We need a battery-driven field robot that picks table grapes. The growers we work with can't find enough hands at harvest. It drives along the trellis row, stops, finds the bunches, grips and cuts each stalk from the side, and lets the bunch down into a crate standing by the row. The farms' own mechanics will look after it, so a wheel has to come off in the yard with hand tools. Plan on 20 a year.

The alleys are tight. With the arm in, it can be 1.8 m wide at most, also while steering, 1.6 m long and never taller than 1.65 m. Keep it under 280 kg, with 250 mm clear under the body. It must turn round on a 2.5 m headland without tearing up the ground, drive at 1.4 m/s, and climb 10% on soft soil with an extra 1,000 N on the deck. From one stop it should cover 550 mm of row and 350 mm of depth, for stalks 0.8 to 1.1 m above the ground. Bunches weigh up to 2 kg; stalks are up to 10 mm thick and take 200 N at the blade. I'd also like a low shelf for a 5 kg tool roll.

It has to run 5 hours on a charge at 400 W average, on 48 V, because that's what the farms' chargers give. Expect rain, dust and -5 to 45 °C. Anyone beside it, or walking behind with a remote, must be able to stop it even if the computer has hung, and the arm mustn't sink when the power goes. We're a small farm-machinery workshop with two fitters and no moulds or press tools, so don't design anything that needs them.

The designer's answer:

**What the vineyard asks of the machine**

I budget 215 kg. The pieces may well come out heavier, so the loads use 241 kg. With 100 kg on the deck the weight is 341 × 9.81 = 3,345 N. On rough ground two diagonal wheels can carry it all: 1,670 N each. With soil friction of 0.6, a wheel then sees 1,000 N sideways. Soft soil (0.1) and a 10% slope ask for 335 + 335 = 670 N of thrust.

**Turning on the headland**

1. *All four wheels steer, ±95°.* With front steering only, an 880 mm wheelbase, an 800 mm track and 45° at the inner wheel, the outer wheel runs a 3.8 m circle. Skid steering turns on the spot but tears the ground. With four steered wheels the machine spins inside about 2.1 m and can move sideways.

2. *The wheel stands in a two-legged fork.* On a single leg the axle would see 1,670 N × 0.1285 m = 215 N·m; between two bearings 257 mm apart it sees 107 N·m. The side load adds 200 and 100 N·m to these. Each leg is milled from 20 mm 6061-T6 and held by three screws. It slides off its bearing, and the rim, with its 70 mm bore, then passes over the 62 mm bearing.

3. *The wheel motor lies crosswise beside the top of the fork.* Servo and reducer in line with the axle would add 213 mm outside the leg, among the stems. An 08B chain, 15 to 38 teeth, brings the drive down in a drained case. At 80 N·m peak it pulls 80 / 0.077 = 1,040 N; the reducer's shaft takes 1,500 N. Three 1 mm shims take up wear.

4. *Steering turns in two opposed 32007 taper roller bearings.* Their middles are 63 mm apart. The side load gives 1,000 N × 0.577 m / 0.063 m = 9.2 kN on the lower one.

**Reaching in without blocking the alley**

5. *A cartesian arm on two posts.* A jointed arm would swing its elbow into the vines. Here the lift moves 495 mm, the traverse 640 mm and the reach 400 mm.

6. *The beam itself slides.* A fixed beam with a moving head would leave the machine 1.86 m wide. Drawn in, the tail passes over the cross rail and between the posts, and the width is 1.46 m.

7. *A second, narrower gantry carries the scanner.* A camera on the arm alone can't look for the next bunch while the arm picks. The scanner moves 375 mm up and 470 mm along. The arm has two small cameras for the last approach, one on a mast and one in the head.

8. *One belt module serves six times.* It has a 40 mm section, a 15 mm ball rail and an AT5 belt at 100 mm a turn. A ball screw of 10 mm lead would have to turn at 3,000 rpm for 500 mm/s, and a 16 mm screw a metre long would whip.

9. *The jaws grip before they cut.* One pinion closes two racks. Sprung rubber pads lead the blades by 3 mm and give way by 10 mm.

**Drives: need against supply**

- Wheels: 670 N needed; 4 × 44 N·m / 0.2 m = 880 N. Speed: 450°/s on a 0.2 m radius = 1.57 m/s.
- Steering: 0.6 × 1,670 N × about 0.05 m = 50 N·m; rated 55. The motor's full peak would put 110 N·m on a reducer made for 75, so the driver holds the current to 1.35 times the rated value: 1.35 × 55 = 74 N·m.
- Lifts: 30 kg allowed for rail, arm and bunch = 294 N; rated 500 N. The 10 mm link shaft lets the second post lag by about 0.6 mm when the two share 500 N equally, and by nearly twice that with the arm beside the second post.
- Traverses: 15 kg at 3 m/s², plus slope = 60 N; rated 150 N.
- Reach: 10 kg allowed with a bunch, likewise = 40 N; rated 100 N.
- Grip: 5 N·m / 9 mm at 90% = 500 N on both racks. Less 48 N of pad spring, about 200 N is left at each blade.

**Frame, power and stopping**

10. *The frame is welded from 40 × 40 × 2 S235 tube.* With 1,000 N in the middle of one cross tube, the stress at a rivet-nut hole is about 80 MPa. A frame hung below carries the tool shelf; its underside is 298 mm above the ground.

11. *The battery holds 48 V × 50 Ah = 2,400 Wh.* At 400 W that is 6 hours. It sits on the deck, clear of stones.

12. *Stops use contacts only.* Three buttons in series and a radio receiver, bought with its paired handset, open a safety relay. It cuts the contactor, the cutter's supply and the supply of eight spring brakes: four wheels, two lifts, traverse and reach. Two of the buttons sit on the cabinet; with those alone, only the remote would reach the relay from the picking side. The third therefore stands on the right steering cover of that side, 0.9 m up. Its head begins 69 mm beyond the arm's sweep and 16 mm beyond the traverse motor's.

13. *Cables hang in measured loops.* Each wheel has 600 mm between clip and plug; full lock takes 550 mm. Every servo and stepper has a keyed plug, so it can be changed without rewiring.

**Making twenty a year**

- Frame: tube sawn, drilled and MIG-welded, then coated.
- Plates and cabinet: laser-cut aluminium, with the steering seats in steel, bent or milled where needed. Bends share a 2 mm inside radius.
- Axles, steering and pulley shafts: turned; keyseats milled, the steering shaft's inner keyway slotted, as its bore is blind.
- Module section: 4.2 m a robot, 84 m a year. It needs one extrusion die at an outside mill and no tool in our shop.
- Rain caps, shroud and cowls: printed PA12, since there are no moulds.
- Bought: motors, reducers, bearings, rails, belts, wheels, drivers and battery.

**Putting it together**

1. Weld and coat the frame; set the rivet nuts and screw on the shelf.
2. Build each wheel module: steering bearings, crown, motor, axle with wheel, chain and case, then bearings and legs. Lift it under its seat plate.
3. Set the steering reducers on from above; their long screws also hold the wheel modules. Add the steering motors, deck skin and covers, one with the third stop button in its lid.
4. Build the belt modules on the bench. An eccentric pin tensions each belt.
5. Stand the posts on their base plates, add beams and lift drives, and bolt the gantries down.
6. Hang the cross rails and carriages. Set the blades' gap, close the shroud and slide the beam in, then fit its end stop and its motor.
7. Fit cabinet and cables, with the battery last. Test the stops, then home the axes.

**Check against the brief**

- Length 1.6 m: met, 1.40 m without the scanners, which may add 0.2 m at most; to be checked once they are drawn.
- Width 1.8 m: met, 1.46 m straight and about 1.6 m at the worst steering angle.
- Height 1.65 m: met, 1.47 m with the lift right up.
- Mass 280 kg: met on paper at 215 to 241 kg; to be weighed.
- Clearance 250 mm: partly missed. Between the wheel modules it is 298 mm, but at the sides the wheels' cable loops hang to about 225 mm, and the chain cases beside the wheels have 110 mm. Sprung hangers must hold the loops above 250 mm; whether they still pay out at full lock has to be tested. Must the chain cases clear 250 mm too? With the axles at 200 mm, that would take larger wheels.
- Headland 2.5 m: met for room, about 2.1 m with the arm drawn in. The steering has only 10% of its torque in hand, so turning the wheels on soft soil is to be tested.
- Speed and slope: met by calculation, 1.57 m/s and 880 N against 670 N (while only two wheels carry, it takes their 800 N peak), for soil with a rolling drag of 0.1; softer soil is to be tested.
- Deck load: met where it rests on the frame's tubes, with about 2.5 × 80 = 200 MPa at the notch of a hole against 235 MPa; the 2 mm skin between them can't take it at one point. Little deck is free, and cables cross it, so a load board across the tubes must be added.
- Picking space: met, 640 × 400 mm, with the jaws 706 to 1,201 mm up.
- 2 kg, 10 mm, 200 N: met by calculation. The pads open 40 mm and hold 2 × 0.5 × 29 N = 29 N against 20 N. The cut has almost no spare force at rated torque, but 327 N at the motor's peak; to be tested on real, wet stalks. The loaded arm should sag about 2 mm, also to be tested.
- Tool shelf: met, 5 kg: 49 N × 0.26 m / 4 = 3.2 N·m, about 20 MPa in the 2 mm tray against 190 MPa.
- 5 hours at 48 V: met with a new battery, 6 hours. That leaves 17% for age and cold; to be tested at -5 °C. At 80% capacity it runs 4.8 hours, so it must be replaced before that.
- Rain, dust, -5 to 45 °C: to be tested, above all the fan-cooled cabinet at 45 °C, whose heat balance has to be worked out first.
- Stopping: partly missed. Two buttons on the cabinet, one on the picking side about 140 mm in from the wheel module's edge, and the handset reach the relay. But from the left end of the picking side that button is 1.1 m away with the arm between, so whoever stands there without the handset has to go round the end to the cabinet. A fourth button must go on that end, clear of the arm and in series with the others. Another weak spot: the traverse motor rises and sinks just to the left of the third button, so a hand must come to it from the right. A fixed guard between them must be added.
- Arm held without power: met by the lift brakes, 1,225 N against 294 N. The jaws have no brake and may let a bunch go; their motor needs one.
- Wheel change with hand tools: to be tested. The outer leg comes off with three screws, but the wheel nuts sit inside the rim, behind the chain case, where a straight key doesn't reach, so a jointed 16 mm key must go with each robot; it isn't in the parts list yet.
- Twenty a year, no moulds or press tools: partly missed. Only the module section falls short: it needs an extrusion die at an outside mill. Would you accept that one die? If not, the section has to be redrawn for milling from stock bar.

Other trade-offs: there is no suspension and no bumper, and nothing yet stops the machine by itself before it reaches someone: that need is missed. An outdoor safety laser scanner at each of two diagonally opposite corners must therefore open the safety relay before the machine reaches anyone, also when it spins or moves sideways. Their fields must follow the direction of travel, or vines, crate and whoever walks behind would keep it stopped; their range has to be worked out from the braking distance, and leaves may cause false stops. The jaws don't go below 706 mm, so letting bunches down into a crate on the ground is missed: it needs a stand. Would that suit you? In the last 85 mm of traverse to the left, the beam may be drawn in only with the lift at least 150 mm above its lowest point, which rests on software; position switches must back it up.

The model below still lacks the scanners, the fourth stop button, the third one's guard, the cable hangers, the load board, the jaw brake and the position switches, and the parts list lacks the wheel key. I won't release it for building until all are in and you have decided on the die, the crate stand and the clearance at the chain cases.

design.py (build123d, millimetres) builds the pieces and their assembly, and ends with product, the parts list, where each made piece names the folder of its shop programs. Its other words: bodies: what moves as one, the first standing still; joins: how the copies of a body hold; joints: a tree, each at 0 in the pose drawn; stops: copies that meet at the end of a range; couples: gears, screws, belts and cables; followers: pushed along until they touch; rolls: how it runs on the floor; springs: their two ends; cables: drawn only; order: each copy with the way it comes from, and how far; show: about six seconds of the product at work; along: threaded on before the wire is fixed; carries: the load of its use; yearly: how many are made in a year; spec: the ratings, loads, sizes and flows of such a product; drives: what moves each axis; tools: tool points with their payload. Part 1 of 6:

FILE: design.py
"""Field picking robot: four steered wheels, a picking gantry with a grip-and-cut head, and a scanner gantry."""
import math

from build123d import *


EAST, WEST, NORTH, SOUTH, UP, DOWN = (1, 0, 0), (-1, 0, 0), (0, 1, 0), (0, -1, 0), (0, 0, 1), (0, 0, -1)
ON_BASE, UNDER_TOP = (Align.CENTER, Align.CENTER, Align.MIN), (Align.CENTER, Align.CENTER, Align.MAX)

# ---- Metric screws
PITCH = {3: 0.5, 4: 0.7, 5: 0.8, 6: 1, 8: 1.25, 10: 1.5}
CORE = {3: 2.5, 4: 3.3, 5: 4.2, 6: 5, 8: 6.8}
FIT, SEAT = 0.02, 0.01  # interference of outer rings, keys and dowels, and of the ball bearings' inner rings
CLEAR = {3: 3.4, 4: 4.5, 5: 5.5, 6: 6.6, 8: 9, 10: 11}
HEAD = {3: 5.5, 4: 7, 5: 8.5, 6: 10, 8: 13}
COUNTERBORE = {3: 6.5, 4: 8, 5: 9.5, 6: 11}
COUNTERSINK = {3: 6.9, 4: 9.2, 5: 11.4, 8: 18.2}


def corners(a, b, z=0):
    return [(i * a, j * b, z) for i in (-1, 1) for j in (-1, 1)]


def circle_of_four(d, z=0):
    return corners(d / math.sqrt(8), d / math.sqrt(8), z)


def level(points, z):
    return [(p[0], p[1], z) for p in points]


def polar(radius, degrees, about=(0, 0)):
    return about[0] + radius * math.cos(math.radians(degrees)), about[1] + radius * math.sin(math.radians(degrees))


# ---- Chassis
WHEELBASE = 880
TRACK = 800
TUBE, TUBE_WALL, TUBE_R = 40, 2, 4
FRAME_L, FRAME_W = 1140, 1010
DECK_Z, SKIN_T = 600, 2
FRAME_TOP = DECK_Z - SKIN_T
FRAME_UNDER = FRAME_TOP - TUBE
SIDE_Y, END_X, CROSS_X = (FRAME_W - TUBE) / 2, (FRAME_L - TUBE) / 2, 330
CROSS_L, STRINGER_L, BAY_L = FRAME_W - 2 * TUBE, 2 * CROSS_X - TUBE, END_X - CROSS_X - TUBE
HANGER_L, HANGER_XS, HANGER_Y, BAY_Y = 260, (-110, 150), 150, 300
HANGER_PILOTS, HANGER_PILOT_D = (-80, 80), 3.4  # for the tray's screws; in the other tubes they are vents
VENT_D, RIVET_HOLE, RIVET_HEAD, SKIN_HOLE = 4, 9, 10, 7.5
SIDE_NUTS, END_NUTS, STRINGER_NUTS = (-400, -200, 0, 200, 400), (-390, 0, 390), (-200, 0)  # along each tube
CROSS_NUTS = (-390, -90, 22, 90, 210)
SEAT_L, SEAT_W, SEAT_T = 220, 190, 6
SEAT_Z = FRAME_UNDER - SEAT_T
SEAT_DRAINS, SEAT_DRAIN_D = corners(80, 55), 8  # the plate is the floor of a bay of the frame
STEER_AXES = [(i * WHEELBASE / 2, j * TRACK / 2) for i in (-1, 1) for j in (-1, 1)]
DECK_NUTS = ([(x, j * SIDE_Y) for j in (-1, 1) for x in SIDE_NUTS] + [(i * END_X, y) for i in (-1, 1) for y in END_NUTS]
             + [(i * CROSS_X, y) for i in (-1, 1) for y in CROSS_NUTS] + [(x, BAY_Y) for x in STRINGER_NUTS])
LOOP_HOLES, LOOP_RELIEF = [(-225, 410), (45, 410)], 52  # the wheels' cables rise into the cabinet here
DRAINS, DRAIN_D, DRAIN_RELIEF = [(-280, 440), (100, 440)], 6, 16  # in the cabinet's floor
TRAY_SPAN = HANGER_XS[1] - HANGER_XS[0]
TRAY_L, TRAY_W = TRAY_SPAN + TUBE - 8, 2 * HANGER_Y - TUBE - 12
TRAY_SCREWS = corners(TRAY_SPAN / 2, HANGER_PILOTS[1], SKIN_T)

# ---- Fork and wheel: z from the floor, the motor toward +x, the chain on the inboard side, +y
TYRE_R, TYRE_W, TYRE_GROOVES = 200, 160, 16  # 16 x 6.50-8, as mounted
BEAD_R, RIM_R, RIM_W, RIM_DISC, RIM_PILOT, RIM_PCD = 101, 113, 124, 4, 70, 110  # 8 inch rim, 4 x 110
RIM_HOLES, RIM_HOLE_D, RIM_HOLE_R = 8, 14, 78
CROWN_Z, CROWN_T, LEG_W, LEG_T, LEG_Y = 472, 12, 150, 20, 120
LEG_SCREWS, LEG_REBATE = (-55, 0, 55), 2
LEG_R, LEG_KNEE, LEG_H = 40, 175, CROWN_Z + LEG_REBATE - TYRE_R
LEG_POCKET_RIM, LEG_POCKET_TOP, LEG_POCKET_DEPTH = 12, 30, 14  # lightening pocket on the inner face
AXLE_D, AXLE_BODY, AXLE_BEARING_D, AXLE_BEARING_W, AXLE_SHOULDER_D = 25, 32, 62, 17, 55  # bearing 6305
AXLE_FLOAT = 0.2  # between each outer ring and its leg's lip
AXLE_END = LEG_Y + AXLE_BEARING_W - 0.5
AXLE_KEY = (8, 7, 4)  # DIN 6885: width, height, depth in the shaft
AXLE_KEYS = ((38, 50), (95, 25))  # middle and length
AXLE_WASHER_T, AXLE_THREAD = 5, 20
HUB_Y, HUB_END, HUB_D, HUB_FLANGE_D, HUB_FLANGE_T = -2, 81, 50, 136, 12
RIM_BOLTS = [(*polar(RIM_PCD / 2, 90 * k), 0) for k in range(4)]
BOX_W, BOX_H, BOX_WALL, BOX_TO, BOX_BACK = 100, 80, 3, 218, -139  # the tube lies across the fork, 25 mm off the tread
BOX_END_FROM, BOX_NOTCH, BOX_PLUG_HOLE, BOX_SCREWS = 77, 6, 30, (-20, 20)
# Chain 08B-1: with 15 teeth to 38 it pulls 570 N at the wheel's 44 N m and 1040 N at its peak
CHAIN_PITCH, CHAIN_LINKS, CHAIN_ROLLER, SPROCKET_T, SPROCKET_L = 12.7, 72, 8.51, 7.2, 28
MOTOR_TEETH, AXLE_TEETH, MOTOR_HUB_D = 15, 38, 45
MOTOR_SPROCKET_R, AXLE_SPROCKET_R = (CHAIN_PITCH / 2 / math.sin(math.pi / teeth) for teeth in (MOTOR_TEETH, AXLE_TEETH))
FREE_LINKS = CHAIN_LINKS - (MOTOR_TEETH + AXLE_TEETH) / 2
CHAIN_C = CHAIN_PITCH / 4 * (FREE_LINKS + math.sqrt(FREE_LINKS ** 2 - 2 * ((AXLE_TEETH - MOTOR_TEETH) / math.pi) ** 2))
CHAIN_SLOPE = math.degrees(math.asin((CROWN_Z - BOX_H / 2 - TYRE_R) / CHAIN_C))
DRIVE_AT = polar(CHAIN_C, CHAIN_SLOPE)  # the motor's axis, along and up from the axle
CHAIN_Y = HUB_END + SPROCKET_L - SPROCKET_T / 2
SPACER_L = LEG_Y - HUB_END - SPROCKET_L
BRACKET_Y, BRACKET_T, BRACKET_HEEL, BRACKET_DROP, BRACKET_SCREWS = 76, 16, (62, 30), 34, (-52, 52)
SHIMS, SHIM_T = 3, 1  # between bracket and crown: each one drawn out takes up 1.6 mm of chain
BRACKET_TOP, BRACKET_END, CHEEK_Y = CROWN_Z - SHIMS * SHIM_T - TYRE_R, BOX_TO - BOX_WALL, BRACKET_Y + BRACKET_T
CASE_RS, CASE_POST_L, CASE_DRAIN = (90, 44), 25, 6  # the chain's case: its radii at axle and motor
CASE_POSTS = [polar(along, CHAIN_SLOPE) for along in (130, 225)]
CHEEK_HOLE, COVER_HOLE, CHEEK_RELIEF = 58, 40, 11  # round the sprocket's hub, the axle's spacer and the reducer's screws
CHEEK_SCREWS = [polar(32, degrees, DRIVE_AT) for degrees in (0, 90, 180)]
SHEET_R = 2  # inside radius of all bends in 2 mm sheet

# ---- Steering: z from the floor
NECK_D, NECK_Z, NECK_FLANGE_D, NECK_FLANGE_T, NECK_PILOT, NECK_TOP = 78, 496, 120, 12, 80, 592
TAPER_BORE, TAPER_D, TAPER_T, TAPER_CUP, NECK_BORE = 35, 62, 18, 14, 56  # bearing 32007
LOWER_CUP_Z, UPPER_CUP_Z = 523, 568  # the cups' backs
SEAL_D, SEAL_W, LOCKNUT_T = 40, 7, 8
KINGPIN_Z = CROWN_Z + CROWN_T
KINGPIN_FLANGE_D, KINGPIN_FLANGE_T, KINGPIN_PCD, KINGPIN_PILOT, KINGPIN_TOP = 90, 10, 68, 40, 598
KINGPIN_SPIGOT, KINGPIN_THREAD, KINGPIN_SOCKET, KINGPIN_KEYWAY = 4, 12, 44, 32
STOOL_D, STOOL_H, STEER_PCD = 115.4, 54, 100
STOOL_ROOM, STOOL_SCREW_Z, COVER_SIDES = 118, 48, (EAST, NORTH)  # a key reaches these two sides at every corner
COVER, COVER_H = 120, 283
COVER_GROMMET, COVER_CABLE_X, COVER_CABLE_Z, COVER_SLOT = 16, 44, 40, 9  # the slot passes over the plugged lead
STOP_CORNER, STOP_X, STOP_LEAD_Z = "right near", 38, 255  # the picking side's stop button, in this cover's lid, beside the traverse motor's path
STEER_RANGE, STEER_LOCK = 95, 100  # the driver's limit, and the hard stop
LOCK_W, LOCK_T, LOCK_R, LOCK_SCREWS = 40, 20, 72, (-11, 11)  # a block on the crown meets two screws' heads under the seat plate
LOCK_H = SEAT_Z - 2 - KINGPIN_Z
LOCK_PINS = [(*polar(LOCK_R, 90 + k * (STEER_LOCK + math.degrees(math.asin((LOCK_W + HEAD[8]) / 2 / LOCK_R)))), 0) for k in (-1, 1)]

# ---- Bought drives
SERVO, SERVO_PCD, SERVO_PILOT, SERVO_SHAFT, SERVO_FLANGE = 60, 70, 50, 14, 7  # 60 mm servo flange
WHEEL_SERVO_L, STEER_SERVO_L, LIFT_SERVO_L, STEPPER_L, REACH_STEPPER_L = 135, 90, 105, 82, 140
STEPPER_HOLES, STEPPER_PILOT, STEPPER_SHAFT, STEPPER_SHAFT_L, STEPPER_FLAT = corners(23.57, 23.57), 38.1, 10, 24, 4.5  # NEMA 24
SOCKET_H, SOCKET_BACK, REACH_SOCKET_BACK = 6, 22, 75  # on each motor's side, so far from its back
PLUGS = {"Motor plug": (17, 20, 0, 28), "Wheel plug": (23, 26, 18, 34)}  # angled: thread, body, neck, outlet
BRAKE_D, BRAKE_L, BRAKE_HUB, BRAKE_PLATE_T, BRAKE_PLATE_HOLE = 56, 30, 20, 6, 22  # under the traverse's head block
BRAKE_SCREWS = [(*polar(24, 120 * k), 0) for k in range(3)]
WHEEL_RATIO, STEER_RATIO, LIFT_RATIO = 15, 100, 15
WHEEL_REDUCER_L, WHEEL_OUTPUT_D, WHEEL_OUTPUT_KEY = 78, 16, (5, 5, 3)
STEER_REDUCER_L, STEER_REDUCER_SHAFT, STEER_KEY = 135, 20, 6
LIFT_REDUCER_L, LIFT_FLANGE, LIFT_FLANGE_HOLES, REDUCER_FLANGE_T = 65, 75, 32, 8
CAP, CAP_WALL, CAP_R, CAP_COLLAR, LIFT_CAP_L, SLIDE_CAP_L = 70, 2.5, 14, 10, 95, 70
CAP_CROWN, CAP_SLOT, CAP_SHOULDER, REACH_CAP_L, CAP_BRIM, CAP_BRIM_T = 3.5, 22, 8.5, 51, 102, 3
CAP_PLAY, CAP_DRAIN, CAP_SCREW_L, NOTCH, NOTCH_R = 0.3, 4, 12, 21, 4.5  # two set screws bear in the motor's corner notches
INSERT_D, INSERT_L, INSERT_SINK = 5, 8, 1.5  # heat-set, M4

# ---- Belt module: z along it from the drive pulley, the belt on the -y face, the motor on the -x side
SECTION, SECTION_LIP, SECTION_FRONT, SECTION_BACK, SECTION_BED = 40, 3, -11, 29, 4
TUNNEL_W, TUNNEL_Y, TUNNEL_H = 18, 15.5, 8  # the belt returns here
PORTS, PORT_DEPTH = [(-14, 23), (14, 23)], 14
POST_L, CROSS_RAIL_L, SCAN_RAIL_L = 649, 984, 624
BLOCK_L, BLOCK_FRONT = 46, -23
POCKET_W, POCKET_H, POCKET_R, POCKET_DEPTH = 22, 40, 4.5, 43.5
PORT_SINK = 6
TAIL_DRAIN = (14, 8)  # a notch through the front wall and floor of the idler's pocket: wide, and high and deep
BELT_PITCH, BELT_W, BELT_LAND, BELT_TOOTH, BELT_BACK, PULLEY_N = 5, 16, 0.6, 1.2, 0.9, 20  # AT5
PULLEY_R = PULLEY_N * BELT_PITCH / (2 * math.pi)
PULLEY_W, PULLEY_FLANGE = 20, 35
SHAFT_D, SHAFT_BEARING_D, SHAFT_BEARING_W, SHAFT_CLEAR = 12, 24, 6, 20  # bearing 6901-2RS in an H7 seat
SHAFT_KEY, SHAFT_KEY_L = (4, 4, 2.5), 16  # DIN 6885
PULLEY_SPACER_D, PULLEY_SPACER_L = 15, (SECTION - PULLEY_W) / 2 - SHAFT_BEARING_W - 0.1
CLIP_GROOVE_D, CLIP_GROOVE_W = 11.5, 1.1  # DIN 471
POST_SHAFT, SLIDE_SHAFT, BRAKED_SHAFT, BRAKE_KEY_AT = (-50, 50), (-36, 24), (-36, 46), 35
IDLER_PIN_D, IDLER_PIN_L, IDLER_HEAD, IDLER_TIP, IDLER_THROW = 10, 39, 14, 6, 1.8  # an eccentric: half a turn moves the idler 3.6 mm
IDLER_PLAY, IDLER_SOCKET, IDLER_LOCK = 0.04, (5, 5), (-15.5, 12)  # socket: across and deep; set screw: x and length
RAIL_PITCH, RAIL_SHORT = 40, 4
RAIL_15 = dict(width=15, high=10, sink=4.5, top=16, gap=4, block_w=32, block_l=58.8, holes=12.5)
SADDLE_L, SADDLE_T, BLOCK_Z, BUFFER_T = 148, 14, 43, 3
SADDLE_Y = SECTION_BED - RAIL_15["top"]
SADDLE_FACE = SADDLE_Y - SADDLE_T
SADDLE_GROOVE_W, SADDLE_GROOVE, CLAMP_L, CLAMP_RECESS, SADDLE_SINK, CLAMP_SINK = 17, 4.8, 50, 3.3, 5, 4
SADDLE_BLOCK_HOLES = [(x, SADDLE_FACE, k * BLOCK_Z + z) for k in (-1, 1) for x, z, _ in corners(RAIL_15["holes"], RAIL_15["holes"])]
SADDLE_CLAMP_HOLES = [(k * RAIL_15["holes"], SADDLE_FACE, 0) for k in (-1, 1)]
MOUNT_ACROSS, MOUNT_WIDE = 14, 66
SADDLE_MOUNTS = [(x, SADDLE_FACE, z) for along in (BLOCK_Z, MOUNT_WIDE) for x, z, _ in corners(MOUNT_ACROSS, along)]
BELL, BELL_R, BELL_BORE, BELL_FLANGE_T, BELL_WINDOW = 44, 6, 31, 8, 12  # coupling housings
LIFT_BELL_L, SLIDE_BELL_L, BELL_GRIP, BELL_SCREWS = 64, 41, 32, corners(15, 14)
LIFT_COUPLING, SLIDE_COUPLING = (34, LIFT_BELL_L / 2), (26, -SLIDE_SHAFT[0] - SECTION / 2 + 0.5)  # length, and the middle's height in the housing
BLOCK_SIDE_HOLES = [(0, y, z) for z, y, _ in BELL_SCREWS]
SWITCH_HOLES, SWITCH_Z = (-5.5, 5.5), 14  # a switch sees the saddle's plate 3 mm before the buffer meets

# ---- Gantries
BASE_T = 12
BASE_TOP = DECK_Z + BASE_T
POST_TOP = BASE_TOP + 1.5 * BLOCK_L + POST_L  # axis of the link shaft
FRONT_Y, FRONT_POSTS, FRONT_LIFT = -500, (-507, 297), 565  # the last: from the pulley to the saddle
REAR_Y, REAR_POSTS, REAR_LIFT = -20, (-359, 135), 260
REAR_STOP, STOP_L = 552, 20  # rail stops keep the scanner's motor off the deck duct
CROSS_RAIL_HEAD, CROSS_RAIL_AT = 407, 490
CROSS_STOPS = (83, 877)  # rail stops, from the pulley: they keep the reach beam's tail between the left post and the duct
UNDER_RAIL_L, UNDER_RAIL_Y, UNDER_RAIL_AT = 804, 8, sum(CROSS_STOPS) / 2  # a second rail under the cross rail takes the arm's tilt
SCAN_RAIL_HEAD, SCAN_RAIL_AT = 222, 335
FRONT_BASE = (-605, 388, -600, -360)  # x and y of the plate's edges
REAR_BASE = (-420, 360, -110, 36)
BASE_NOTCH_X, BASE_NOTCH_Y, BASE_R = (-508, -345, 372), -467, 6  # room for the steering covers and the key to their screws
FRONT_BASE_BOLTS = [(x, -SIDE_Y) for x in SIDE_NUTS[:4]] + [(x, CROSS_NUTS[0]) for x in (-END_X, -CROSS_X, CROSS_X)]
REAR_BASE_BOLTS = [(i * CROSS_X, y) for i in (-1, 1) for y in CROSS_NUTS[1:3]]
FOOT_H, FOOT_W, FOOT_T = 100, 50, 8
FOOT_UPPER, FOOT_LOWER, FOOT_LOWER_X, FOOT_HOLE_Y = (60, 88), (-1, 19), 32, 14.5
TAIL_SCREW_Y, BASE_SINK, BASE_BOLT_SINK = 24.5, 6, 8
BEAM_H, BEAM_D, BEAM_WALL, BEAM_OVER, BEAM_SCREWS, BEAM_ACCESS = 45, 25, 3, 35, (11, 34), 10
LINK_D, LINK_GAP = 10, 53  # the link shaft ends this far from each post's middle
LIFT_PLATE_W, LIFT_PLATE_T, RAIL_DROP, RAIL_SCREW_X = 70, 8, 19, 28
ROD_D, ROD_Z, ROD_Y, ROD_HOLDER_X, ROD_HOLDER_HOLES = 10, 53, 20, 28, 16
FRONT_ROD, REAR_ROD = (-557, 367), (-426, 183)
ARM_L, ARM_H, ARM_Y, ARM_SCREWS, ARM_NOTCH = 132, 16, 31, (50, 90), 22  # bracket on each right post
DUCT_SLOT_PITCH = 11
SLIDER_X, SLIDER_L, SLIDER_DROP = -241, 20, 22  # on the rear cable rod
CLIP_RISE, CLIP_BASE = 10, 20  # cable clips

# ---- Picking arm: x from its saddle, y up from the middle of the cross rail, z forward from the saddle's face
CARRIAGE, CARRIAGE_T, CARRIAGE_TONGUE = (-132, 74, -SECTION / 2 - RAIL_15["top"], 30), 12, 134  # the tongue reaches the home switch
STRIP_ENDS, STRIP_L, STRIP_W, STRIP_T, STRIP_SCREWS = (-153, 73), 48, 20, 10, (6, 20)
SOLE_BACK, SOLE_SCREWS, BLOCK_SINK = -52, (-115, -55, -5, 55), 3.5  # the lower strip reaches back to the second rail's blocks
MODULE, BACKLASH = 1, 0.1  # of all racks and pinions
REACH_MOTOR_AT = (-8, 62)  # x and z
REACH_PINION_N, REACH_HUB_D, REACH_HUB_L, REACH_SCREW_Z = 30, 20, 13, 9
REACH_PINION_R = MODULE * REACH_PINION_N / 2
REACH_W, REACH_H, REACH_Y, REACH_TRAVEL, REACH_IN = 30, 20, 35, 400, 172  # the beam slides over the cross rail; the last is its front end, drawn in
REACH_OUT = REACH_IN + REACH_TRAVEL
REACH_L, REACH_END_SCREWS, REACH_THREAD, REACH_PLAY = REACH_OUT + BUFFER_T, (-6.5, 6.5), 16, 3
REACH_RAIL_L, REACH_RAIL_AT, REACH_BLOCKS = 560, 282, (45, 135)
REACH_RACK, REACH_RACK_L, REACH_RACK_AT, REACH_RACK_SCREWS, REACH_RACK_SINK = 12, 440, 302, (-180, -60, 60, 180), 5.5
REACH_X = REACH_MOTOR_AT[0] - REACH_PINION_R - (REACH_RACK - MODULE) - REACH_W / 2
BEAM_STOP_T, BEAM_STOP_X = 6, -13  # a plate on the beam's tail meets a buffer here
GUSSET_T, GUSSET_TOP, GUSSET_NOSE, GUSSET_HEEL, GUSSET_L = 10, 53, 12, 20, REACH_IN - BUFFER_T - CARRIAGE_T
GUSSET_XS = (REACH_X - REACH_W / 2 - RAIL_15["top"] - GUSSET_T / 2, 19)
GUSSET_ROOT_SCREWS, GUSSET_TOP_SCREWS, GUSSET_THREAD = (-26, 2, 30), (24, 102, 156), 14
BRIDGE_T, REACH_SWITCH_X, REACH_BUFFER_X = 8, -40, -22  # the motor's plate ties the two gussets
JUNCTION_AT, JUNCTION_HOLES, JUNCTION_T = (27, 85), 15, 17  # y and z, on the right gusset
MAST, MAST_X, MAST_Z, MAST_L, MAST_SCREWS, MAST_CAMERA_Z = 20, -102, -32, 290, (12, 42), 250
CAMERA_HOLES = 22.5
SCAN_PLATE, SCAN_PLATE_T, SCAN_TAB, SCAN_CAMERA_Z = (104, -44, 86), 6, (56, 34), -62
SWITCH_TONGUE = 16  # wide, on both carriages: it reaches the home switch

# ---- Head: x across, y up, z forward from the plate's face, about the pinion
HEAD_AT, HEAD_T = (-18, -10), 8  # in the arm's x and y
HEAD_W, HEAD_H, HEAD_CHIN, HEAD_TAB_X, HEAD_TAB_TOP = 88, 98, -76, 2, 82
LAMP_SPAN, LAMP_ARM_H, LAMP_Y, LAMP_X, LAMP_HOLES = 320, 28, 1, 146, 8
HEAD_CAMERA_Y, RANGER_AT, RANGER_HOLES = -63, (-25, 61), 10
HEAD_BOX_X, HEAD_BEAM_SINK = -87, 5
GRIP_MOTOR_PCD, GRIP_MOTOR_BOSS, GRIP_SHAFT, GRIP_FLAT = 32, 25, 8, 3
GRIP_COVER_D, GRIP_COVER_L, GRIP_COVER_WALL, GRIP_EARS, GRIP_EAR_D, GRIP_EAR_T, GRIP_LEAD_AT = 49, 154, 2.5, 31, 10, 4, 146
JAW_RAIL_Y, JAW_RAIL_L, JAW_RAIL_SCREWS, JAW_OPEN, JAW_TRAVEL = 28, 86, (-36, 4), 12, 24
PINION_N, PINION_HUB, PINION_HUB_L, PINION_W, PINION_SCREW_Z = 18, 15, 16, 11, 7
PINION_R = MODULE * PINION_N / 2
GRIP_FORCE = 500  # on both racks together, from 5 N m: each edge has 200 N left when its pad is pressed right in, 325 N at the peak
RACK_L, RACK_TOP, RACK_T, RACK_SINK = 50, 45, 12, 7
# Each jaw: x from its rail block's middle, z from its rack's face
BLADE_L, BLADE_T, BLADE_HOLES, BLADE_AT, BLADE_ANGLE, BLADE_GAP, BLADE_X = 46, 1.5, 18, 92, 25, 0.1, 11  # the last is the edge
PAD_W, PAD_T, PAD_RECESS, PAD_LEAD, PAD_STROKE = 12, 3, 1, 3, 10  # the pads lead the edges, and give way to a 12 mm stalk
CARRIER_W, CARRIER_T, PIN_D, PIN_L, PIN_AT = 14, 8, 4, 25, 12
CARRIER_X = BLADE_X - PAD_LEAD + PAD_T - PAD_RECESS + CARRIER_T  # its back
SPRING_WIRE, SPRING_D, SPRING_COILS, SPRING_FREE, SPRING_SEATS = 1.2, 11, 10, 42, (4, 13)  # 29 N as fitted, 48 N pressed in
SPRING_L = PAD_STROKE + sum(SPRING_SEATS)
FINGER_XS, FINGER_L = (CARRIER_X + PAD_STROKE, CARRIER_X + PIN_L), BLADE_AT + BLADE_L / 2
FINGER_EDGES = (-7.5, 7.5 + BLADE_T + BLADE_GAP)
FINGER_FOOT, FINGER_ROOT, FINGER_FILLET = (-6, HEAD_W / 2 - JAW_OPEN, 12, 44), 10, 6.5  # the open fingers' feet stop on the shroud
FINGER_THROAT = 8  # the radius between the foot and the prong's inner face
FINGER_SCREWS = [(0, 18), (0, 38), (20, 28)]
SHROUD_H, SHROUD_WALL, SHROUD_SLOT, SHROUD_SKIRT, SHROUD_SCREW_Y, SHROUD_THREAD = 44, 2.5, 21, 18, 34, 6.5

# ---- Cabinet: x from its middle, y from its front wall, z from the deck
CABINET_AT = (-115, 255, DECK_Z)
CABINET_W, CABINET_D, CABINET_H = 500, 243, 580
CABINET_BOLTS = [(x, y) for x in STRINGER_NUTS for y in (BAY_Y, SIDE_Y)]
DOOR_Z, DOOR_W, DOOR_H, DOOR_LAP = 258, 452, 464, 23  # the opening, and how far the door laps over it
DOOR_SCREWS = [(i * (DOOR_W / 2 + 15), DOOR_Z + k * (DOOR_H / 2 + 15)) for i in (-1, 0, 1) for k in (-1, 0, 1) if i or k]
STANDOFF_HOLE, STANDOFF_L, DOOR_STANDOFF_L = 7.1, 12, 6
GASKET_W, GASKET_T = 8, 6  # the door seats on its standoffs with the foam squeezed by a third
PANEL_W, PANEL_H, PANEL_T, PANEL_Z = 440, 420, 4, 265
PANEL_SCREWS = [(i * (PANEL_W / 2 - 12), k * (PANEL_H / 2 - 12), 0) for i in (-1, 1) for k in (-1, 0, 1)]
ENTRY_D, ENTRY_Y, ENTRY_ZS = 40, 50, {-1: (45, 105), 1: (45, 105, 165)}  # cable entries in the left and the right wall
# Each entry's leads as (angle, distance from its middle, diameter), by wall and row
ENTRIES = {(-1, 0): {"left near": (180, 10, 8), "left far": (0, 10, 8), "lift 0": (90, 10, 7), "lift 1": (270, 10, 7)},
           (-1, 1): {"home 0": (0, 10, 4), "home 1": (180, 10, 4), "home 2": (120, 10, 4), "box 0": (60, 10, 5), "box 1": (240, 10, 5)},
           (1, 0): {"front hose": (180, 8, 16), "scanner hose": (0, 9, 14)},
           (1, 1): {"plus": (90, 10, 9), "minus": (162, 10, 9), "right near": (234, 10, 8), "right far": (306, 10, 8)},
           (1, 2): {"traverse hose": (0, 0, 16), "near stop": (90, 14, 6)}}
FLOOR_ENTRY = [(90, 6, 9), (270, 6, 9)]
GLAND_AT, BUZZER_AT, PORT_AT, PORT_CUT, PORT_SCREW_Z, BUTTON_HOLE = (-120, 500), (138, 502), (-146, 533), (14, 26), 18, 22.3
PANEL_SEAL_T, PANEL_SEAL_GAP = 1.2, 1  # under the collars of the controls: free, and drawn tight
STOP_BUTTONS, ISOLATOR_AT, FAN_AT, VENT_AT = [(-170, 540), (170, 540)], (0, 540), (130, 110), (-130, 400)
FAN_SCREWS, VENT_SLOT, VENT_PITCH, VENT_SLOTS = 35.75, (56, 5), 9, 7
COWL_W, COWL_D, COWL_TOP, COWL_DROP, COWL_WALL, COWL_FLANGE = 62, 28, 35, 55, 2.5, 84  # a rain cowl over each field of slots
HOOD_W, HOOD_H, HOOD_FOOT, HOOD_BROW, DISPLAY_Z, DISPLAY_HOLES = 200, 145, 84, 145, 70, 37.5
BATTERY, BATTERY_Y = (600, 190, 185), 150
BATTERY_BOLTS = [(i * CROSS_X, y) for i in (-1, 1) for y in CROSS_NUTS[3:]]
BOARD_L, BOARD_W, BOARD_T, BOARD_AT, BOARD_POST = 130, 90, 1.6, (-125, -25), 10
BOARD_PLUGS = {"supply": (-46, 36), "contactor": (-29, 36), "stop": (-14, 36), "can": (2, 36), "head": (20, 36), "grip": (38, 36), "grip stop": (50, 36),
               **{f"home {k}": (-46 + 15 * k, -36) for k in range(3)}, "fan 0": (8, -36), "fan 1": (26, -36), "buzzer": (44, -36)}
BOARD_HOLES = corners(BOARD_L / 2 - 5, BOARD_W / 2 - 5)
# Units on the panel: width, height, depth, and the places of their middles
DEVICES = {
    "Corner driver": ((40, 130, 100), [(-175 + 45 * k, 115) for k in range(4)]),
    "Lift driver": ((36, 130, 90), [(5, 115), (47, 115)]),
    "Stepper driver": ((32, 118, 76), [(92 + 40 * k, 115) for k in range(3)]),
    "Computer": ((150, 110, 55), [(35, -35)]),
    "Brake chopper": ((26, 110, 70), [(126, -35)]),
    "Converter": ((55, 120, 110), [(170, -35)]),
    "Contactor": ((60, 60, 70), [(-140, -155)]),
    "Main fuse": ((36, 70, 35), [(-75, -155)]),
    "Converter fuse": ((20, 50, 35), [(-188, -155)]),
    "Bus block": ((110, 50, 45), [(15, -160)]),
    "Safety relay": ((45, 70, 100), [(115, -155)]),
    "Harness terminal": ((40, 60, 45), [(170, -155)]),
}
DEVICE_TAB = 7
DEVICE_SCREWS = [(x, y + k * (size[1] / 2 + DEVICE_TAB), 0) for size, places in DEVICES.values() for x, y in places for k in (-1, 1)]


# ======== Features that many pieces have

def entering(point, way):
    """The place of a hole or screw that enters at a point and runs that way."""
    return Plane(origin=point, z_dir=-Vector(way)).location


def holes(points, way, d, depth):
    with Locations(*[entering(p, way) for p in points]):
        Cylinder(d / 2, depth, align=UNDER_TOP, mode=Mode.SUBTRACT)


def blind_threads(points, way, size, depth):
    """The tap's drill goes three pitches deeper than the thread."""
    holes(points, way, size, depth)
    holes(points, way, CORE[size], depth + 3 * PITCH[size])


def counterbores(points, way, size, sink, depth):
    holes(points, way, CLEAR[size], depth)
    holes(points, way, COUNTERBORE[size], sink)


def countersinks(points, way, size, depth):
    holes(points, way, CLEAR[size], depth)
    with Locations(*[entering(p, way) for p in points]):
        Cone(0, COUNTERSINK[size] / 2, COUNTERSINK[size] / 2, align=UNDER_TOP, mode=Mode.SUBTRACT)


def turned(profile, mode=Mode.ADD):
    """Revolves a list of (radius, z) about z."""
    with BuildSketch(Plane.XZ) as half:
        Polygon(*profile, align=None)
    revolve(half.sketch, Axis.Z, mode=mode)


def slab(x0, x1, y0, y1, z0, z1, mode=Mode.ADD):
    with Locations(((x0 + x1) / 2, (y0 + y1) / 2, (z0 + z1) / 2)):
        Box(abs(x1 - x0), abs(y1 - y0), abs(z1 - z0), mode=mode)


def rod(d, z0, z1, mode=Mode.ADD):
    with Locations((0, 0, (z0 + z1) / 2)):
        Cylinder(d / 2, abs(z1 - z0), mode=mode)


def keyseat(shaft_d, key, middle, length):
    """A milled seat on the +x side of a shaft along z."""
    with BuildSketch(Plane.YZ.offset(shaft_d / 2 - key[2])) as seat:
        with Locations((0, middle)):
            SlotOverall(length, key[0] - FIT, rotation=90)  # P9
    extrude(seat.sketch, key[2] + 1, mode=Mode.SUBTRACT)


def keyway_top(bore, key):
    return bore / 2 + key[1] - key[2] + 0.3


def outline(points, radius=0):
    """A flat outline; a third number in a point is that corner's own radius."""
    with BuildSketch() as flat:
        Polygon(*[p[:2] for p in points], align=None)
        for p in points:
            if size := p[2] if len(p) > 2 else radius:
                fillet(flat.vertices().sort_by_distance((*p[:2], 0))[0], size)
    return flat.sketch


def folded(points, thickness, width):
    """A strip bent along points that follow the middle of the sheet in XY, with its width centred on z."""
    with BuildSketch() as edge:
        with BuildLine():
            FilletPolyline(*points, radius=SHEET_R + thickness / 2)
            offset(amount=thickness / 2, side=Side.BOTH)
        make_face()
        for end, before in ((points[0], points[1]), (points[-1], points[-2])):
            with Locations(Location((*end, 0), math.degrees(math.atan2(end[1] - before[1], end[0] - before[0])))):
                Rectangle(thickness, 2 * thickness, align=(Align.MIN, Align.CENTER), mode=Mode.SUBTRACT)
    extrude(edge.sketch, width / 2, both=True)


# ======== Chassis

def frame_tube(length, pilots, d, mitred=False):
    """Square steel tube along x with holes in its top; a mitred one is longest on its -y side."""
    with BuildPart() as tube:
        with BuildSketch(Plane.YZ):
            RectangleRounded(TUBE, TUBE, TUBE_R)
            RectangleRounded(TUBE - 2 * TUBE_WALL, TUBE - 2 * TUBE_WALL, TUBE_R - TUBE_WALL, mode=Mode.SUBTRACT)
        extrude(amount=length / 2, both=True)
        if mitred:
            for k in (-1, 1):
                split(bisect_by=Plane((k * (length - TUBE) / 2, 0, 0), z_dir=(-k, -1, 0)))
        holes([(x, 0, TUBE / 2) for x in pilots], DOWN, d, TUBE_WALL)
        if d == RIVET_HOLE:
            with Locations(*[(x, 0, TUBE / 2) for x in pilots]):
                Cone(0, RIVET_HEAD / 2, RIVET_HEAD / 2, align=UNDER_TOP, mode=Mode.SUBTRACT)
    return tube.part


def make_side_tube():
    return frame_tube(FRAME_L, SIDE_NUTS, RIVET_HOLE, mitred=True)


def make_end_tube():
    return frame_tube(FRAME_W, END_NUTS, RIVET_HOLE, mitred=True)


def make_cross_tube():
    return frame_tube(CROSS_L, CROSS_NUTS, RIVET_HOLE)


def make_stringer():
    return frame_tube(STRINGER_L, STRINGER_NUTS, RIVET_HOLE)


def make_bay_tube():
    return frame_tube(BAY_L, [0], VENT_D)


def make_hanger_tube():
    return frame_tube(HANGER_L, HANGER_PILOTS, HANGER_PILOT_D)


def make_seat_plate():
    with BuildPart() as plate:
        with BuildSketch():
            RectangleRounded(SEAT_L, SEAT_W, BASE_R)
            Circle(NECK_PILOT / 2 + 0.3, mode=Mode.SUBTRACT)
        extrude(amount=SEAT_T)
        holes(circle_of_four(STEER_PCD), UP, CLEAR[6] + 0.4, SEAT_T)
        holes(LOCK_PINS, UP, CLEAR[8], SEAT_T)
        holes(SEAT_DRAINS, UP, SEAT_DRAIN_D, SEAT_T)
    return plate.part


SKIN_SCREWS = [p for p in DECK_NUTS if p not in FRONT_BASE_BOLTS + REAR_BASE_BOLTS + BATTERY_BOLTS + CABINET_BOLTS]


def make_deck_skin():
    with BuildPart() as skin:
        with BuildSketch():
            RectangleRounded(FRAME_L - 4, FRAME_W - 4, BASE_R)
        extrude(amount=SKIN_T)
        holes(level(STEER_AXES, 0), UP, STOOL_ROOM, SKIN_T)
        holes(level(DECK_NUTS, 0), UP, SKIN_HOLE, SKIN_T)
        holes(level(LOOP_HOLES, 0), UP, LOOP_RELIEF, SKIN_T)
        holes(level(DRAINS, 0), UP, DRAIN_RELIEF, SKIN_T)
    return skin.part


def make_tray():
    with BuildPart() as tray:
        with BuildSketch():
            RectangleRounded(TRAY_L, TRAY_W, BASE_R)
        extrude(amount=SKIN_T)
        holes(TRAY_SCREWS, DOWN, 5, SKIN_T)
    return tray.part


# ======== Steering

def neck_outside():
    flange, r = SEAT_Z - NECK_FLANGE_T, NECK_D / 2
    return [(r - 1, NECK_Z), (r, NECK_Z + 1), (r, flange), (NECK_FLANGE_D / 2, flange), (NECK_FLANGE_D / 2, SEAT_Z),
            (NECK_PILOT / 2 - 0.02, SEAT_Z), (NECK_PILOT / 2 - 0.02, NECK_TOP - 1), (NECK_PILOT / 2 - 1, NECK_TOP)]


def neck_inside():
    r = (TAPER_D - FIT) / 2
    return [(r + 0.6, NECK_TOP), (r, NECK_TOP - 1.5), (r, UPPER_CUP_Z), (NECK_BORE / 2, UPPER_CUP_Z), (NECK_BORE / 2, LOWER_CUP_Z),
            (r, LOWER_CUP_Z), (r, NECK_Z + 1.5), (r + 0.6, NECK_Z)]


def make_steering_housing():
    with BuildPart() as housing:
        turned([(r, z - NECK_Z) for r, z in neck_outside() + neck_inside()])
        holes(circle_of_four(STEER_PCD, SEAT_Z - NECK_Z), DOWN, 6, NECK_FLANGE_T)
    return housing.part


def kingpin_outside():
    """From the spigot up, z from the crown's top: flange, seal seat, bearing seats and M35 x 1.5."""
    shoulder, top, r = LOWER_CUP_Z - TAPER_T - KINGPIN_Z, KINGPIN_TOP - KINGPIN_Z, (TAPER_BORE + FIT) / 2
    pilot = KINGPIN_PILOT / 2 - 0.02
    return [(pilot - 0.5, -KINGPIN_SPIGOT), (pilot, 0.5 - KINGPIN_SPIGOT), (pilot, 0), (KINGPIN_FLANGE_D / 2, 0), (KINGPIN_FLANGE_D / 2, KINGPIN_FLANGE_T),
            (SEAL_D / 2, KINGPIN_FLANGE_T), (SEAL_D / 2, shoulder - 1), (SEAL_D / 2 - 0.4, shoulder), (r, shoulder), (r, top - KINGPIN_THREAD - 2),
            (TAPER_BORE / 2, top - KINGPIN_THREAD - 1), (TAPER_BORE / 2, top - 1), (TAPER_BORE / 2 - 1, top)]


KINGPIN_BORE, KINGPIN_KEY_TOP = STEER_REDUCER_SHAFT + 0.04, STEER_REDUCER_SHAFT / 2 + 2.8
KINGPIN_RELIEF = (KINGPIN_TOP - KINGPIN_Z - KINGPIN_THREAD - 3, 3, 32.8)  # z, width and diameter


def make_steering_shaft():
    top = KINGPIN_TOP - KINGPIN_Z
    z, wide, d = KINGPIN_RELIEF
    with BuildPart() as shaft:
        turned([(0, -KINGPIN_SPIGOT)] + kingpin_outside() + [(0, top)])
        turned([(d / 2, z), (TAPER_BORE, z), (TAPER_BORE, z + wide), (d / 2, z + wide)], Mode.SUBTRACT)
        holes([(0, 0, top)], DOWN, KINGPIN_BORE, KINGPIN_SOCKET)
        turned([(0, top - 0.5), (KINGPIN_BORE / 2, top - 0.5), (KINGPIN_BORE / 2 + 0.5, top), (0, top)], Mode.SUBTRACT)
        slab(0, KINGPIN_KEY_TOP, -STEER_KEY / 2, STEER_KEY / 2, top - KINGPIN_KEYWAY, top, Mode.SUBTRACT)
        holes(circle_of_four(KINGPIN_PCD), UP, 8, KINGPIN_FLANGE_T)
    return shaft.part


def stool_profile():
    inner, outer = NECK_PILOT / 2, STOOL_D / 2
    return [(inner + 0.5, 0), (outer, 0), (outer, STOOL_H - 1), (outer - 1, STOOL_H), (inner + 0.5, STOOL_H), (inner, STOOL_H - 0.5), (inner, 0.5)]


def make_motor_stool():
    with BuildPart() as stool:
        turned(stool_profile())
        holes(circle_of_four(STEER_PCD), UP, CLEAR[6], STOOL_H)
        for x, y, _ in COVER_SIDES:
            blind_threads([(x * STOOL_D / 2, y * STOOL_D / 2, STOOL_SCREW_Z)], (-x, -y, 0), 5, 10)
    return stool.part


COVER_SCREW_Z = FRAME_UNDER + STOOL_SCREW_Z - DECK_Z


def make_steering_cover():
    with BuildPart() as cover:
        with BuildSketch():
            RectangleRounded(COVER, COVER, TUBE_R)
            RectangleRounded(COVER - 2 * SKIN_T, COVER - 2 * SKIN_T, TUBE_R - SKIN_T, mode=Mode.SUBTRACT)
        extrude(amount=COVER_H)
        for x, y, _ in COVER_SIDES:
            holes([(x * COVER / 2, y * COVER / 2, COVER_SCREW_Z)], (-x, -y, 0), CLEAR[5], SKIN_T)
        holes([(COVER_CABLE_X, COVER / 2, COVER_CABLE_Z)], SOUTH, COVER_GROMMET, SKIN_T)
        slab(COVER_CABLE_X - COVER_SLOT / 2, COVER_CABLE_X + COVER_SLOT / 2, COVER / 2 - SKIN_T, COVER / 2, 0, COVER_CABLE_Z, Mode.SUBTRACT)
    return cover.part


def make_cover_lid():
    with BuildPart() as lid:
        with BuildSketch():
            RectangleRounded(COVER, COVER, TUBE_R)
        extrude(amount=SKIN_T)
    return lid.part


def make_button_cover():
    """The cover under the picking side's stop button; the button's lead leaves by its wall."""
    with BuildPart() as cover:
        add(make_steering_cover())
        holes([(STOP_X, COVER / 2, STOP_LEAD_Z)], SOUTH, COVER_GROMMET, SKIN_T)
    return cover.part


def make_button_lid():
    with BuildPart() as lid:
        add(make_cover_lid())
        holes([(STOP_X, 0, 0)], UP, BUTTON_HOLE, SKIN_T)
    return lid.part


def make_steering_stop():
    with BuildPart() as stop:
        Box(LOCK_W, LOCK_T, LOCK_H, align=ON_BASE)
        blind_threads([(x, 0, 0) for x in LOCK_SCREWS], UP, 8, LEG_THREAD)
    return stop.part


# ======== Fork and wheel

CROWN_W = 2 * (LEG_Y + LEG_T)
CROWN_LEG_SCREWS = [(x, k * (LEG_Y + LEG_T / 2), CROWN_T) for k in (-1, 1) for x in LEG_SCREWS]
CROWN_BRACKET_SCREWS = [(x, BRACKET_Y + BRACKET_T / 2, CROWN_T) for x in BRACKET_SCREWS]
CROWN_UNDER_SCREWS = circle_of_four(KINGPIN_PCD) + [(x, LOCK_R, 0) for x in LOCK_SCREWS]


def crown_outline():
    return outline([(-LEG_W / 2, -CROWN_W / 2), (LEG_W / 2, -CROWN_W / 2), (LEG_W / 2, CROWN_W / 2), (-LEG_W / 2, CROWN_W / 2)], 4)


def make_crown():
    with BuildPart() as crown:
        extrude(crown_outline(), CROWN_T)
        rod(KINGPIN_PILOT, 0, CROWN_T, Mode.SUBTRACT)
        chamfer(crown.edges().filter_by(GeomType.CIRCLE).group_by(Axis.Z)[-1].sort_by(SortBy.RADIUS)[-1], 0.5)
        for k in (-1, 1):
            slab(-LEG_W / 2, LEG_W / 2, k * LEG_Y, k * CROWN_W / 2, 0, LEG_REBATE, Mode.SUBTRACT)
        countersinks(CROWN_UNDER_SCREWS, UP, 8, CROWN_T)
        countersinks(CROWN_LEG_SCREWS + CROWN_BRACKET_SCREWS, DOWN, 8, CROWN_T)
    return crown.part


def leg_outline():
    """About the axle: straight down to the knee, then tapering to the round foot."""
    with BuildSketch() as flat:
        Circle(LEG_R)
        with Locations((0, LEG_KNEE)):
            Rectangle(LEG_W, LEG_H - LEG_KNEE, align=(Align.CENTER, Align.MIN))
        slope = math.atan2(LEG_KNEE, LEG_W / 2) - math.acos(LEG_R / math.hypot(LEG_W / 2, LEG_KNEE))
        x, y = LEG_R * math.cos(slope), LEG_R * math.sin(slope)
        Polygon((x, y), (LEG_W / 2, LEG_KNEE), (-LEG_W / 2, LEG_KNEE), (-x, y), align=None)
    return flat.sketch


def leg_pocket():
    wide, narrow, low, top = LEG_W / 2 - LEG_POCKET_RIM, LEG_R - 3, LEG_R + 6, LEG_H - LEG_POCKET_TOP
    return outline([(narrow, low), (wide, LEG_KNEE), (wide, top), (-wide, top), (-wide, LEG_KNEE), (-narrow, low)], 12)


LEG_SEAT_DEPTH, LEG_THREAD = AXLE_BEARING_W + AXLE_FLOAT, 22


def make_fork_leg():
    """The outer face is at z = LEG_T. The seat is H7 and opens inward: with its three screws out, the leg slides off its bearing and frees the wheel."""
    with BuildPart() as leg:
        extrude(leg_outline(), LEG_T)
        extrude(leg_pocket(), LEG_POCKET_DEPTH, mode=Mode.SUBTRACT)
        rod(AXLE_SHOULDER_D, 0, LEG_T, Mode.SUBTRACT)
        rod(AXLE_BEARING_D, 0, LEG_SEAT_DEPTH, Mode.SUBTRACT)
        chamfer(leg.edges().filter_by(GeomType.CIRCLE).filter_by(lambda e: e.radius == AXLE_BEARING_D / 2).sort_by(Axis.Z)[0], 0.5)
        blind_threads([(x, LEG_H, LEG_T / 2) for x in LEG_SCREWS], SOUTH, 8, LEG_THREAD)
    return leg.part


# Bracket, cheek, guard, cover and chain are drawn about the axle, y up; turned over, each serves the other hand

REDUCER_SCREWS = [(DRIVE_AT[0] + x, DRIVE_AT[1] + y, 0) for x, y, _ in circle_of_four(SERVO_PCD)]
BRACKET_TOP_HOLES, BRACKET_THREAD = [(x, BRACKET_TOP, BRACKET_T / 2) for x in BRACKET_SCREWS], 22
BRACKET_END_HOLES, BRACKET_END_THREAD = [(BRACKET_END, DRIVE_AT[1] + y, BRACKET_T / 2) for y in BOX_SCREWS], 11


def bracket_outline(stock=0):
    (heel, deep), low, top, end = BRACKET_HEEL, DRIVE_AT[1] - BRACKET_DROP, BRACKET_TOP + stock, BRACKET_END + stock
    return outline([(-heel, BRACKET_TOP - deep, 8), (BOX_TO - BOX_W, low, 20), (end, low), (end, top), (-heel, top)])


def make_reducer_bracket():
    with BuildPart() as bracket:
        extrude(bracket_outline(), BRACKET_T)
        holes([(*DRIVE_AT, 0)], UP, SERVO_PILOT + 0.05, BRACKET_T)
        chamfer(bracket.edges().filter_by(GeomType.CIRCLE).filter_by(lambda e: e.radius > SERVO_PILOT / 2), 0.5)
        holes(REDUCER_SCREWS, UP, CLEAR[5], BRACKET_T)
        holes(level(CHEEK_SCREWS, 0), UP, 4, BRACKET_T)
        blind_threads(BRACKET_TOP_HOLES, SOUTH, 8, BRACKET_THREAD)
        blind_threads(BRACKET_END_HOLES, WEST, 5, BRACKET_END_THREAD)
    return bracket.part


def make_chain_shim():
    """Slotted, so that it draws out with the screws only slackened."""
    with BuildPart() as shim:
        with BuildSketch():
            RectangleRounded(2 * BRACKET_HEEL[0], BRACKET_T, 2)
            with Locations(*[(x, -BRACKET_T / 2) for x in BRACKET_SCREWS]):
                SlotCenterToCenter(BRACKET_T, CLEAR[8], rotation=90, mode=Mode.SUBTRACT)
        extrude(amount=SHIM_T)
    return shim.part


BOX_SCREW_HOLES = [(BOX_TO, y, BRACKET_Y + BRACKET_T / 2) for y in BOX_SCREWS]
BOX_PLUG_AT = (BOX_TO, 0, BRACKET_Y - WHEEL_REDUCER_L - WHEEL_SERVO_L + SOCKET_BACK)


def make_motor_box():
    """x from the steering axis, z across the fork. It slides over the motor and onto the bracket's end."""
    with BuildPart() as box:
        with BuildSketch(Plane.XY.offset(BOX_BACK)):
            with Locations((BOX_TO - BOX_W / 2, 0)):
                RectangleRounded(BOX_W, BOX_H, BOX_WALL)
                Rectangle(BOX_W - 2 * BOX_WALL, BOX_H - 2 * BOX_WALL, mode=Mode.SUBTRACT)
        extrude(amount=CHEEK_Y - BOX_BACK)
        slab(0, BOX_TO - BOX_W + BOX_NOTCH, -BOX_H, BOX_H, BRACKET_Y - 1, CHEEK_Y, Mode.SUBTRACT)
        holes(BOX_SCREW_HOLES, WEST, CLEAR[5], BOX_WALL)
        holes([BOX_PLUG_AT], WEST, BOX_PLUG_HOLE, BOX_WALL)
    return box.part


def make_box_end():
    with BuildPart() as end:
        extrude(outline([(BOX_END_FROM, -BOX_H / 2), (BOX_TO, -BOX_H / 2), (BOX_TO, BOX_H / 2), (BOX_END_FROM, BOX_H / 2)], BOX_WALL), SKIN_T)
    return end.part


def tangent_angles(axle_r, motor_r):
    """Where the lower and the upper run leave two circles about the axle and the motor."""
    half = math.degrees(math.acos((axle_r - motor_r) / CHAIN_C))
    return CHAIN_SLOPE - half, CHAIN_SLOPE + half


def case_outline(inset=0):
    (big, small), (lower, upper) = (r - inset for r in CASE_RS), tangent_angles(*CASE_RS)
    with BuildSketch() as case:
        Circle(big)
        with Locations(DRIVE_AT):
            Circle(small)
        Polygon(polar(big, lower), polar(small, lower, DRIVE_AT), polar(small, upper, DRIVE_AT), polar(big, upper), align=None)
    return case.sketch


def make_chain_cheek():
    """It lies on the reducer's bracket and shuts the chain's case toward the tyre."""
    with BuildPart() as cheek:
        extrude(case_outline(), SKIN_T)
        holes([(0, 0, 0)], UP, CHEEK_HOLE, SKIN_T)
        holes([(*DRIVE_AT, 0)], UP, SERVO_PILOT, SKIN_T)
        holes(REDUCER_SCREWS, UP, CHEEK_RELIEF, SKIN_T)
        holes(level(CHEEK_SCREWS, 0), UP, CLEAR[4], SKIN_T)
        holes(level(CASE_POSTS, 0), UP, STANDOFF_HOLE, SKIN_T)
    return cheek.part


GUARD_W = CASE_POST_L - SKIN_T


def make_chain_guard():
    """A rolled hoop; the gap between its ends, at the bottom, is the drain."""
    with BuildPart() as guard:
        extrude(case_outline(), GUARD_W)
        extrude(case_outline(SKIN_T), GUARD_W, mode=Mode.SUBTRACT)
        slab(-CASE_DRAIN / 2, CASE_DRAIN / 2, -CASE_RS[0], 0, 0, GUARD_W, Mode.SUBTRACT)
    return guard.part


def make_chain_cover():
    with BuildPart() as cover:
        extrude(case_outline(), SKIN_T)
        holes([(0, 0, 0)], UP, COVER_HOLE, SKIN_T)
        holes(level(CASE_POSTS, 0), UP, CLEAR[5], SKIN_T)
    return cover.part

def axle_outside():
    r, body = (AXLE_D + SEAT) / 2, AXLE_BODY / 2
    return [(r - 1, -AXLE_END), (r, 1 - AXLE_END), (r, -LEG_Y), (body, -LEG_Y), (body, HUB_Y), (r, HUB_Y), (r, AXLE_END - 1), (r - 1, AXLE_END)]


def make_axle():
    with BuildPart() as axle:
        turned([(0, -AXLE_END)] + axle_outside() + [(0, AXLE_END)])
        for middle, length in AXLE_KEYS:
            keyseat(AXLE_D, AXLE_KEY, middle, length)
        for k in (-1, 1):
            blind_threads([(0, 0, k * AXLE_END)], (0, 0, -k), 8, AXLE_THREAD)
    return axle.part


def hub_outside():
    face, pilot = HUB_Y + RIM_DISC, RIM_PILOT / 2 - 0.05
    return [(pilot - 0.5, HUB_Y), (pilot, HUB_Y + 0.5), (pilot, face), (HUB_FLANGE_D / 2, face), (HUB_FLANGE_D / 2, face + HUB_FLANGE_T),
            (HUB_D / 2 + 4, face + HUB_FLANGE_T), (HUB_D / 2, face + HUB_FLANGE_T + 4), (HUB_D / 2, HUB_END - 1), (HUB_D / 2 - 1, HUB_END)]


def hub_inside():
    r = AXLE_D / 2 + 0.02
    return [(r + 0.5, HUB_END), (r, HUB_END - 0.5), (r, HUB_Y + 0.8), (r + 0.8, HUB_Y)]


def make_hub():
    with BuildPart() as hub:
        turned(hub_outside() + hub_inside())
        slab(0, keyway_top(AXLE_D, AXLE_KEY), -AXLE_KEY[0] / 2, AXLE_KEY[0] / 2, HUB_Y, HUB_END, Mode.SUBTRACT)
        holes(level(RIM_BOLTS, HUB_Y + RIM_DISC), UP, CLEAR[10], HUB_FLANGE_T)
    return hub.part


def make_axle_spacer():
    with BuildPart() as spacer:
        rod(AXLE_BODY, 0, SPACER_L)
        rod(AXLE_D + 0.2, 0, SPACER_L, Mode.SUBTRACT)
    return spacer.part


def make_axle_washer():
    with BuildPart() as washer:
        rod(AXLE_BODY, 0, AXLE_WASHER_T)
        rod(CLEAR[8], 0, AXLE_WASHER_T, Mode.SUBTRACT)
    return washer.part


# ======== Belt modules

def section_outline():
    w, lip = SECTION / 2, SECTION / 2 - SECTION_LIP
    with BuildSketch() as section:
        add(outline([(-w, SECTION_FRONT), (-lip, SECTION_FRONT), (-lip, SECTION_BED), (lip, SECTION_BED), (lip, SECTION_FRONT), (w, SECTION_FRONT),
                     (w, SECTION_BACK), (-w, SECTION_BACK)], 1))
        with Locations((0, TUNNEL_Y)):
            RectangleRounded(TUNNEL_W, TUNNEL_H, 1, mode=Mode.SUBTRACT)
    return section.sketch


def rail_holes(length):
    """Along a module's rail, from its middle."""
    count = int((length - RAIL_SHORT - 12) // RAIL_PITCH) + 1
    return [(k - (count - 1) / 2) * RAIL_PITCH for k in range(count)]


WEB_T = TUNNEL_Y - TUNNEL_H / 2 - SECTION_BED
BACK_T = SECTION_BACK - TUNNEL_Y - TUNNEL_H / 2
SIDE_T = (SECTION - TUNNEL_W) / 2
POST_SIDE_HOLES = [BLOCK_L + POST_L - z for z in FOOT_UPPER]  # all from the head end
CROSS_RAIL_BACK_HOLES = [CROSS_RAIL_HEAD - BLOCK_L / 2 - x + k * RAIL_SCREW_X for x in FRONT_POSTS for k in (-1, 1)]
SCAN_RAIL_BACK_HOLES = [SCAN_RAIL_HEAD - BLOCK_L / 2 - x + k * RAIL_SCREW_X for x in REAR_POSTS for k in (-1, 1)]
UNDER_RAIL_HOLES, RAIL_THREAD = [(SECTION / 2, UNDER_RAIL_Y, BLOCK_L / 2 - UNDER_RAIL_AT + z) for z in rail_holes(UNDER_RAIL_L)], 8


def module_section(length, back, side=(), under=()):
    """The extrusion, from z = 0 at its head end down."""
    with BuildPart() as section:
        extrude(section_outline(), -length)
        holes([(0, SECTION_BED, z - length / 2) for z in rail_holes(length)], NORTH, 3, WEB_T)
        holes([(0, SECTION_BACK, -z) for z in back], SOUTH, 5, BACK_T)
        if side:
            holes([(SECTION / 2, FOOT_HOLE_Y, -z) for z in side], WEST, 5, SIDE_T)
        if under:
            blind_threads(under, WEST, 3, RAIL_THREAD)
        blind_threads(level(PORTS, 0), DOWN, 5, PORT_DEPTH)
        blind_threads(level(PORTS, -length), UP, 5, PORT_DEPTH)
    return section.part


def make_post():
    return module_section(POST_L, BEAM_SCREWS, POST_SIDE_HOLES)


def make_cross_rail():
    return module_section(CROSS_RAIL_L, CROSS_RAIL_BACK_HOLES, under=UNDER_RAIL_HOLES)


def make_scanner_rail():
    return module_section(SCAN_RAIL_L, SCAN_RAIL_BACK_HOLES)


def block_pocket():
    with BuildSketch() as pocket:
        RectangleRounded(POCKET_W, POCKET_H, POCKET_R)
    return pocket.sketch


FRONT_WALL = -BLOCK_FRONT - POCKET_H / 2
SIDE_WALL = (SECTION - POCKET_W) / 2


def end_block(way):
    """What head and tail share; way is +1 or -1, along z away from the section."""
    slab(-SECTION / 2, SECTION / 2, BLOCK_FRONT, SECTION_BACK, -BLOCK_L / 2, BLOCK_L / 2)
    extrude(Pos(0, 0, -way * BLOCK_L / 2) * block_pocket(), way * POCKET_DEPTH, mode=Mode.SUBTRACT)
    counterbores(level(PORTS, way * BLOCK_L / 2), (0, 0, -way), 5, PORT_SINK, BLOCK_L)
    holes([(x, BLOCK_FRONT, -way * SWITCH_Z) for x in SWITCH_HOLES], NORTH, 3, FRONT_WALL)
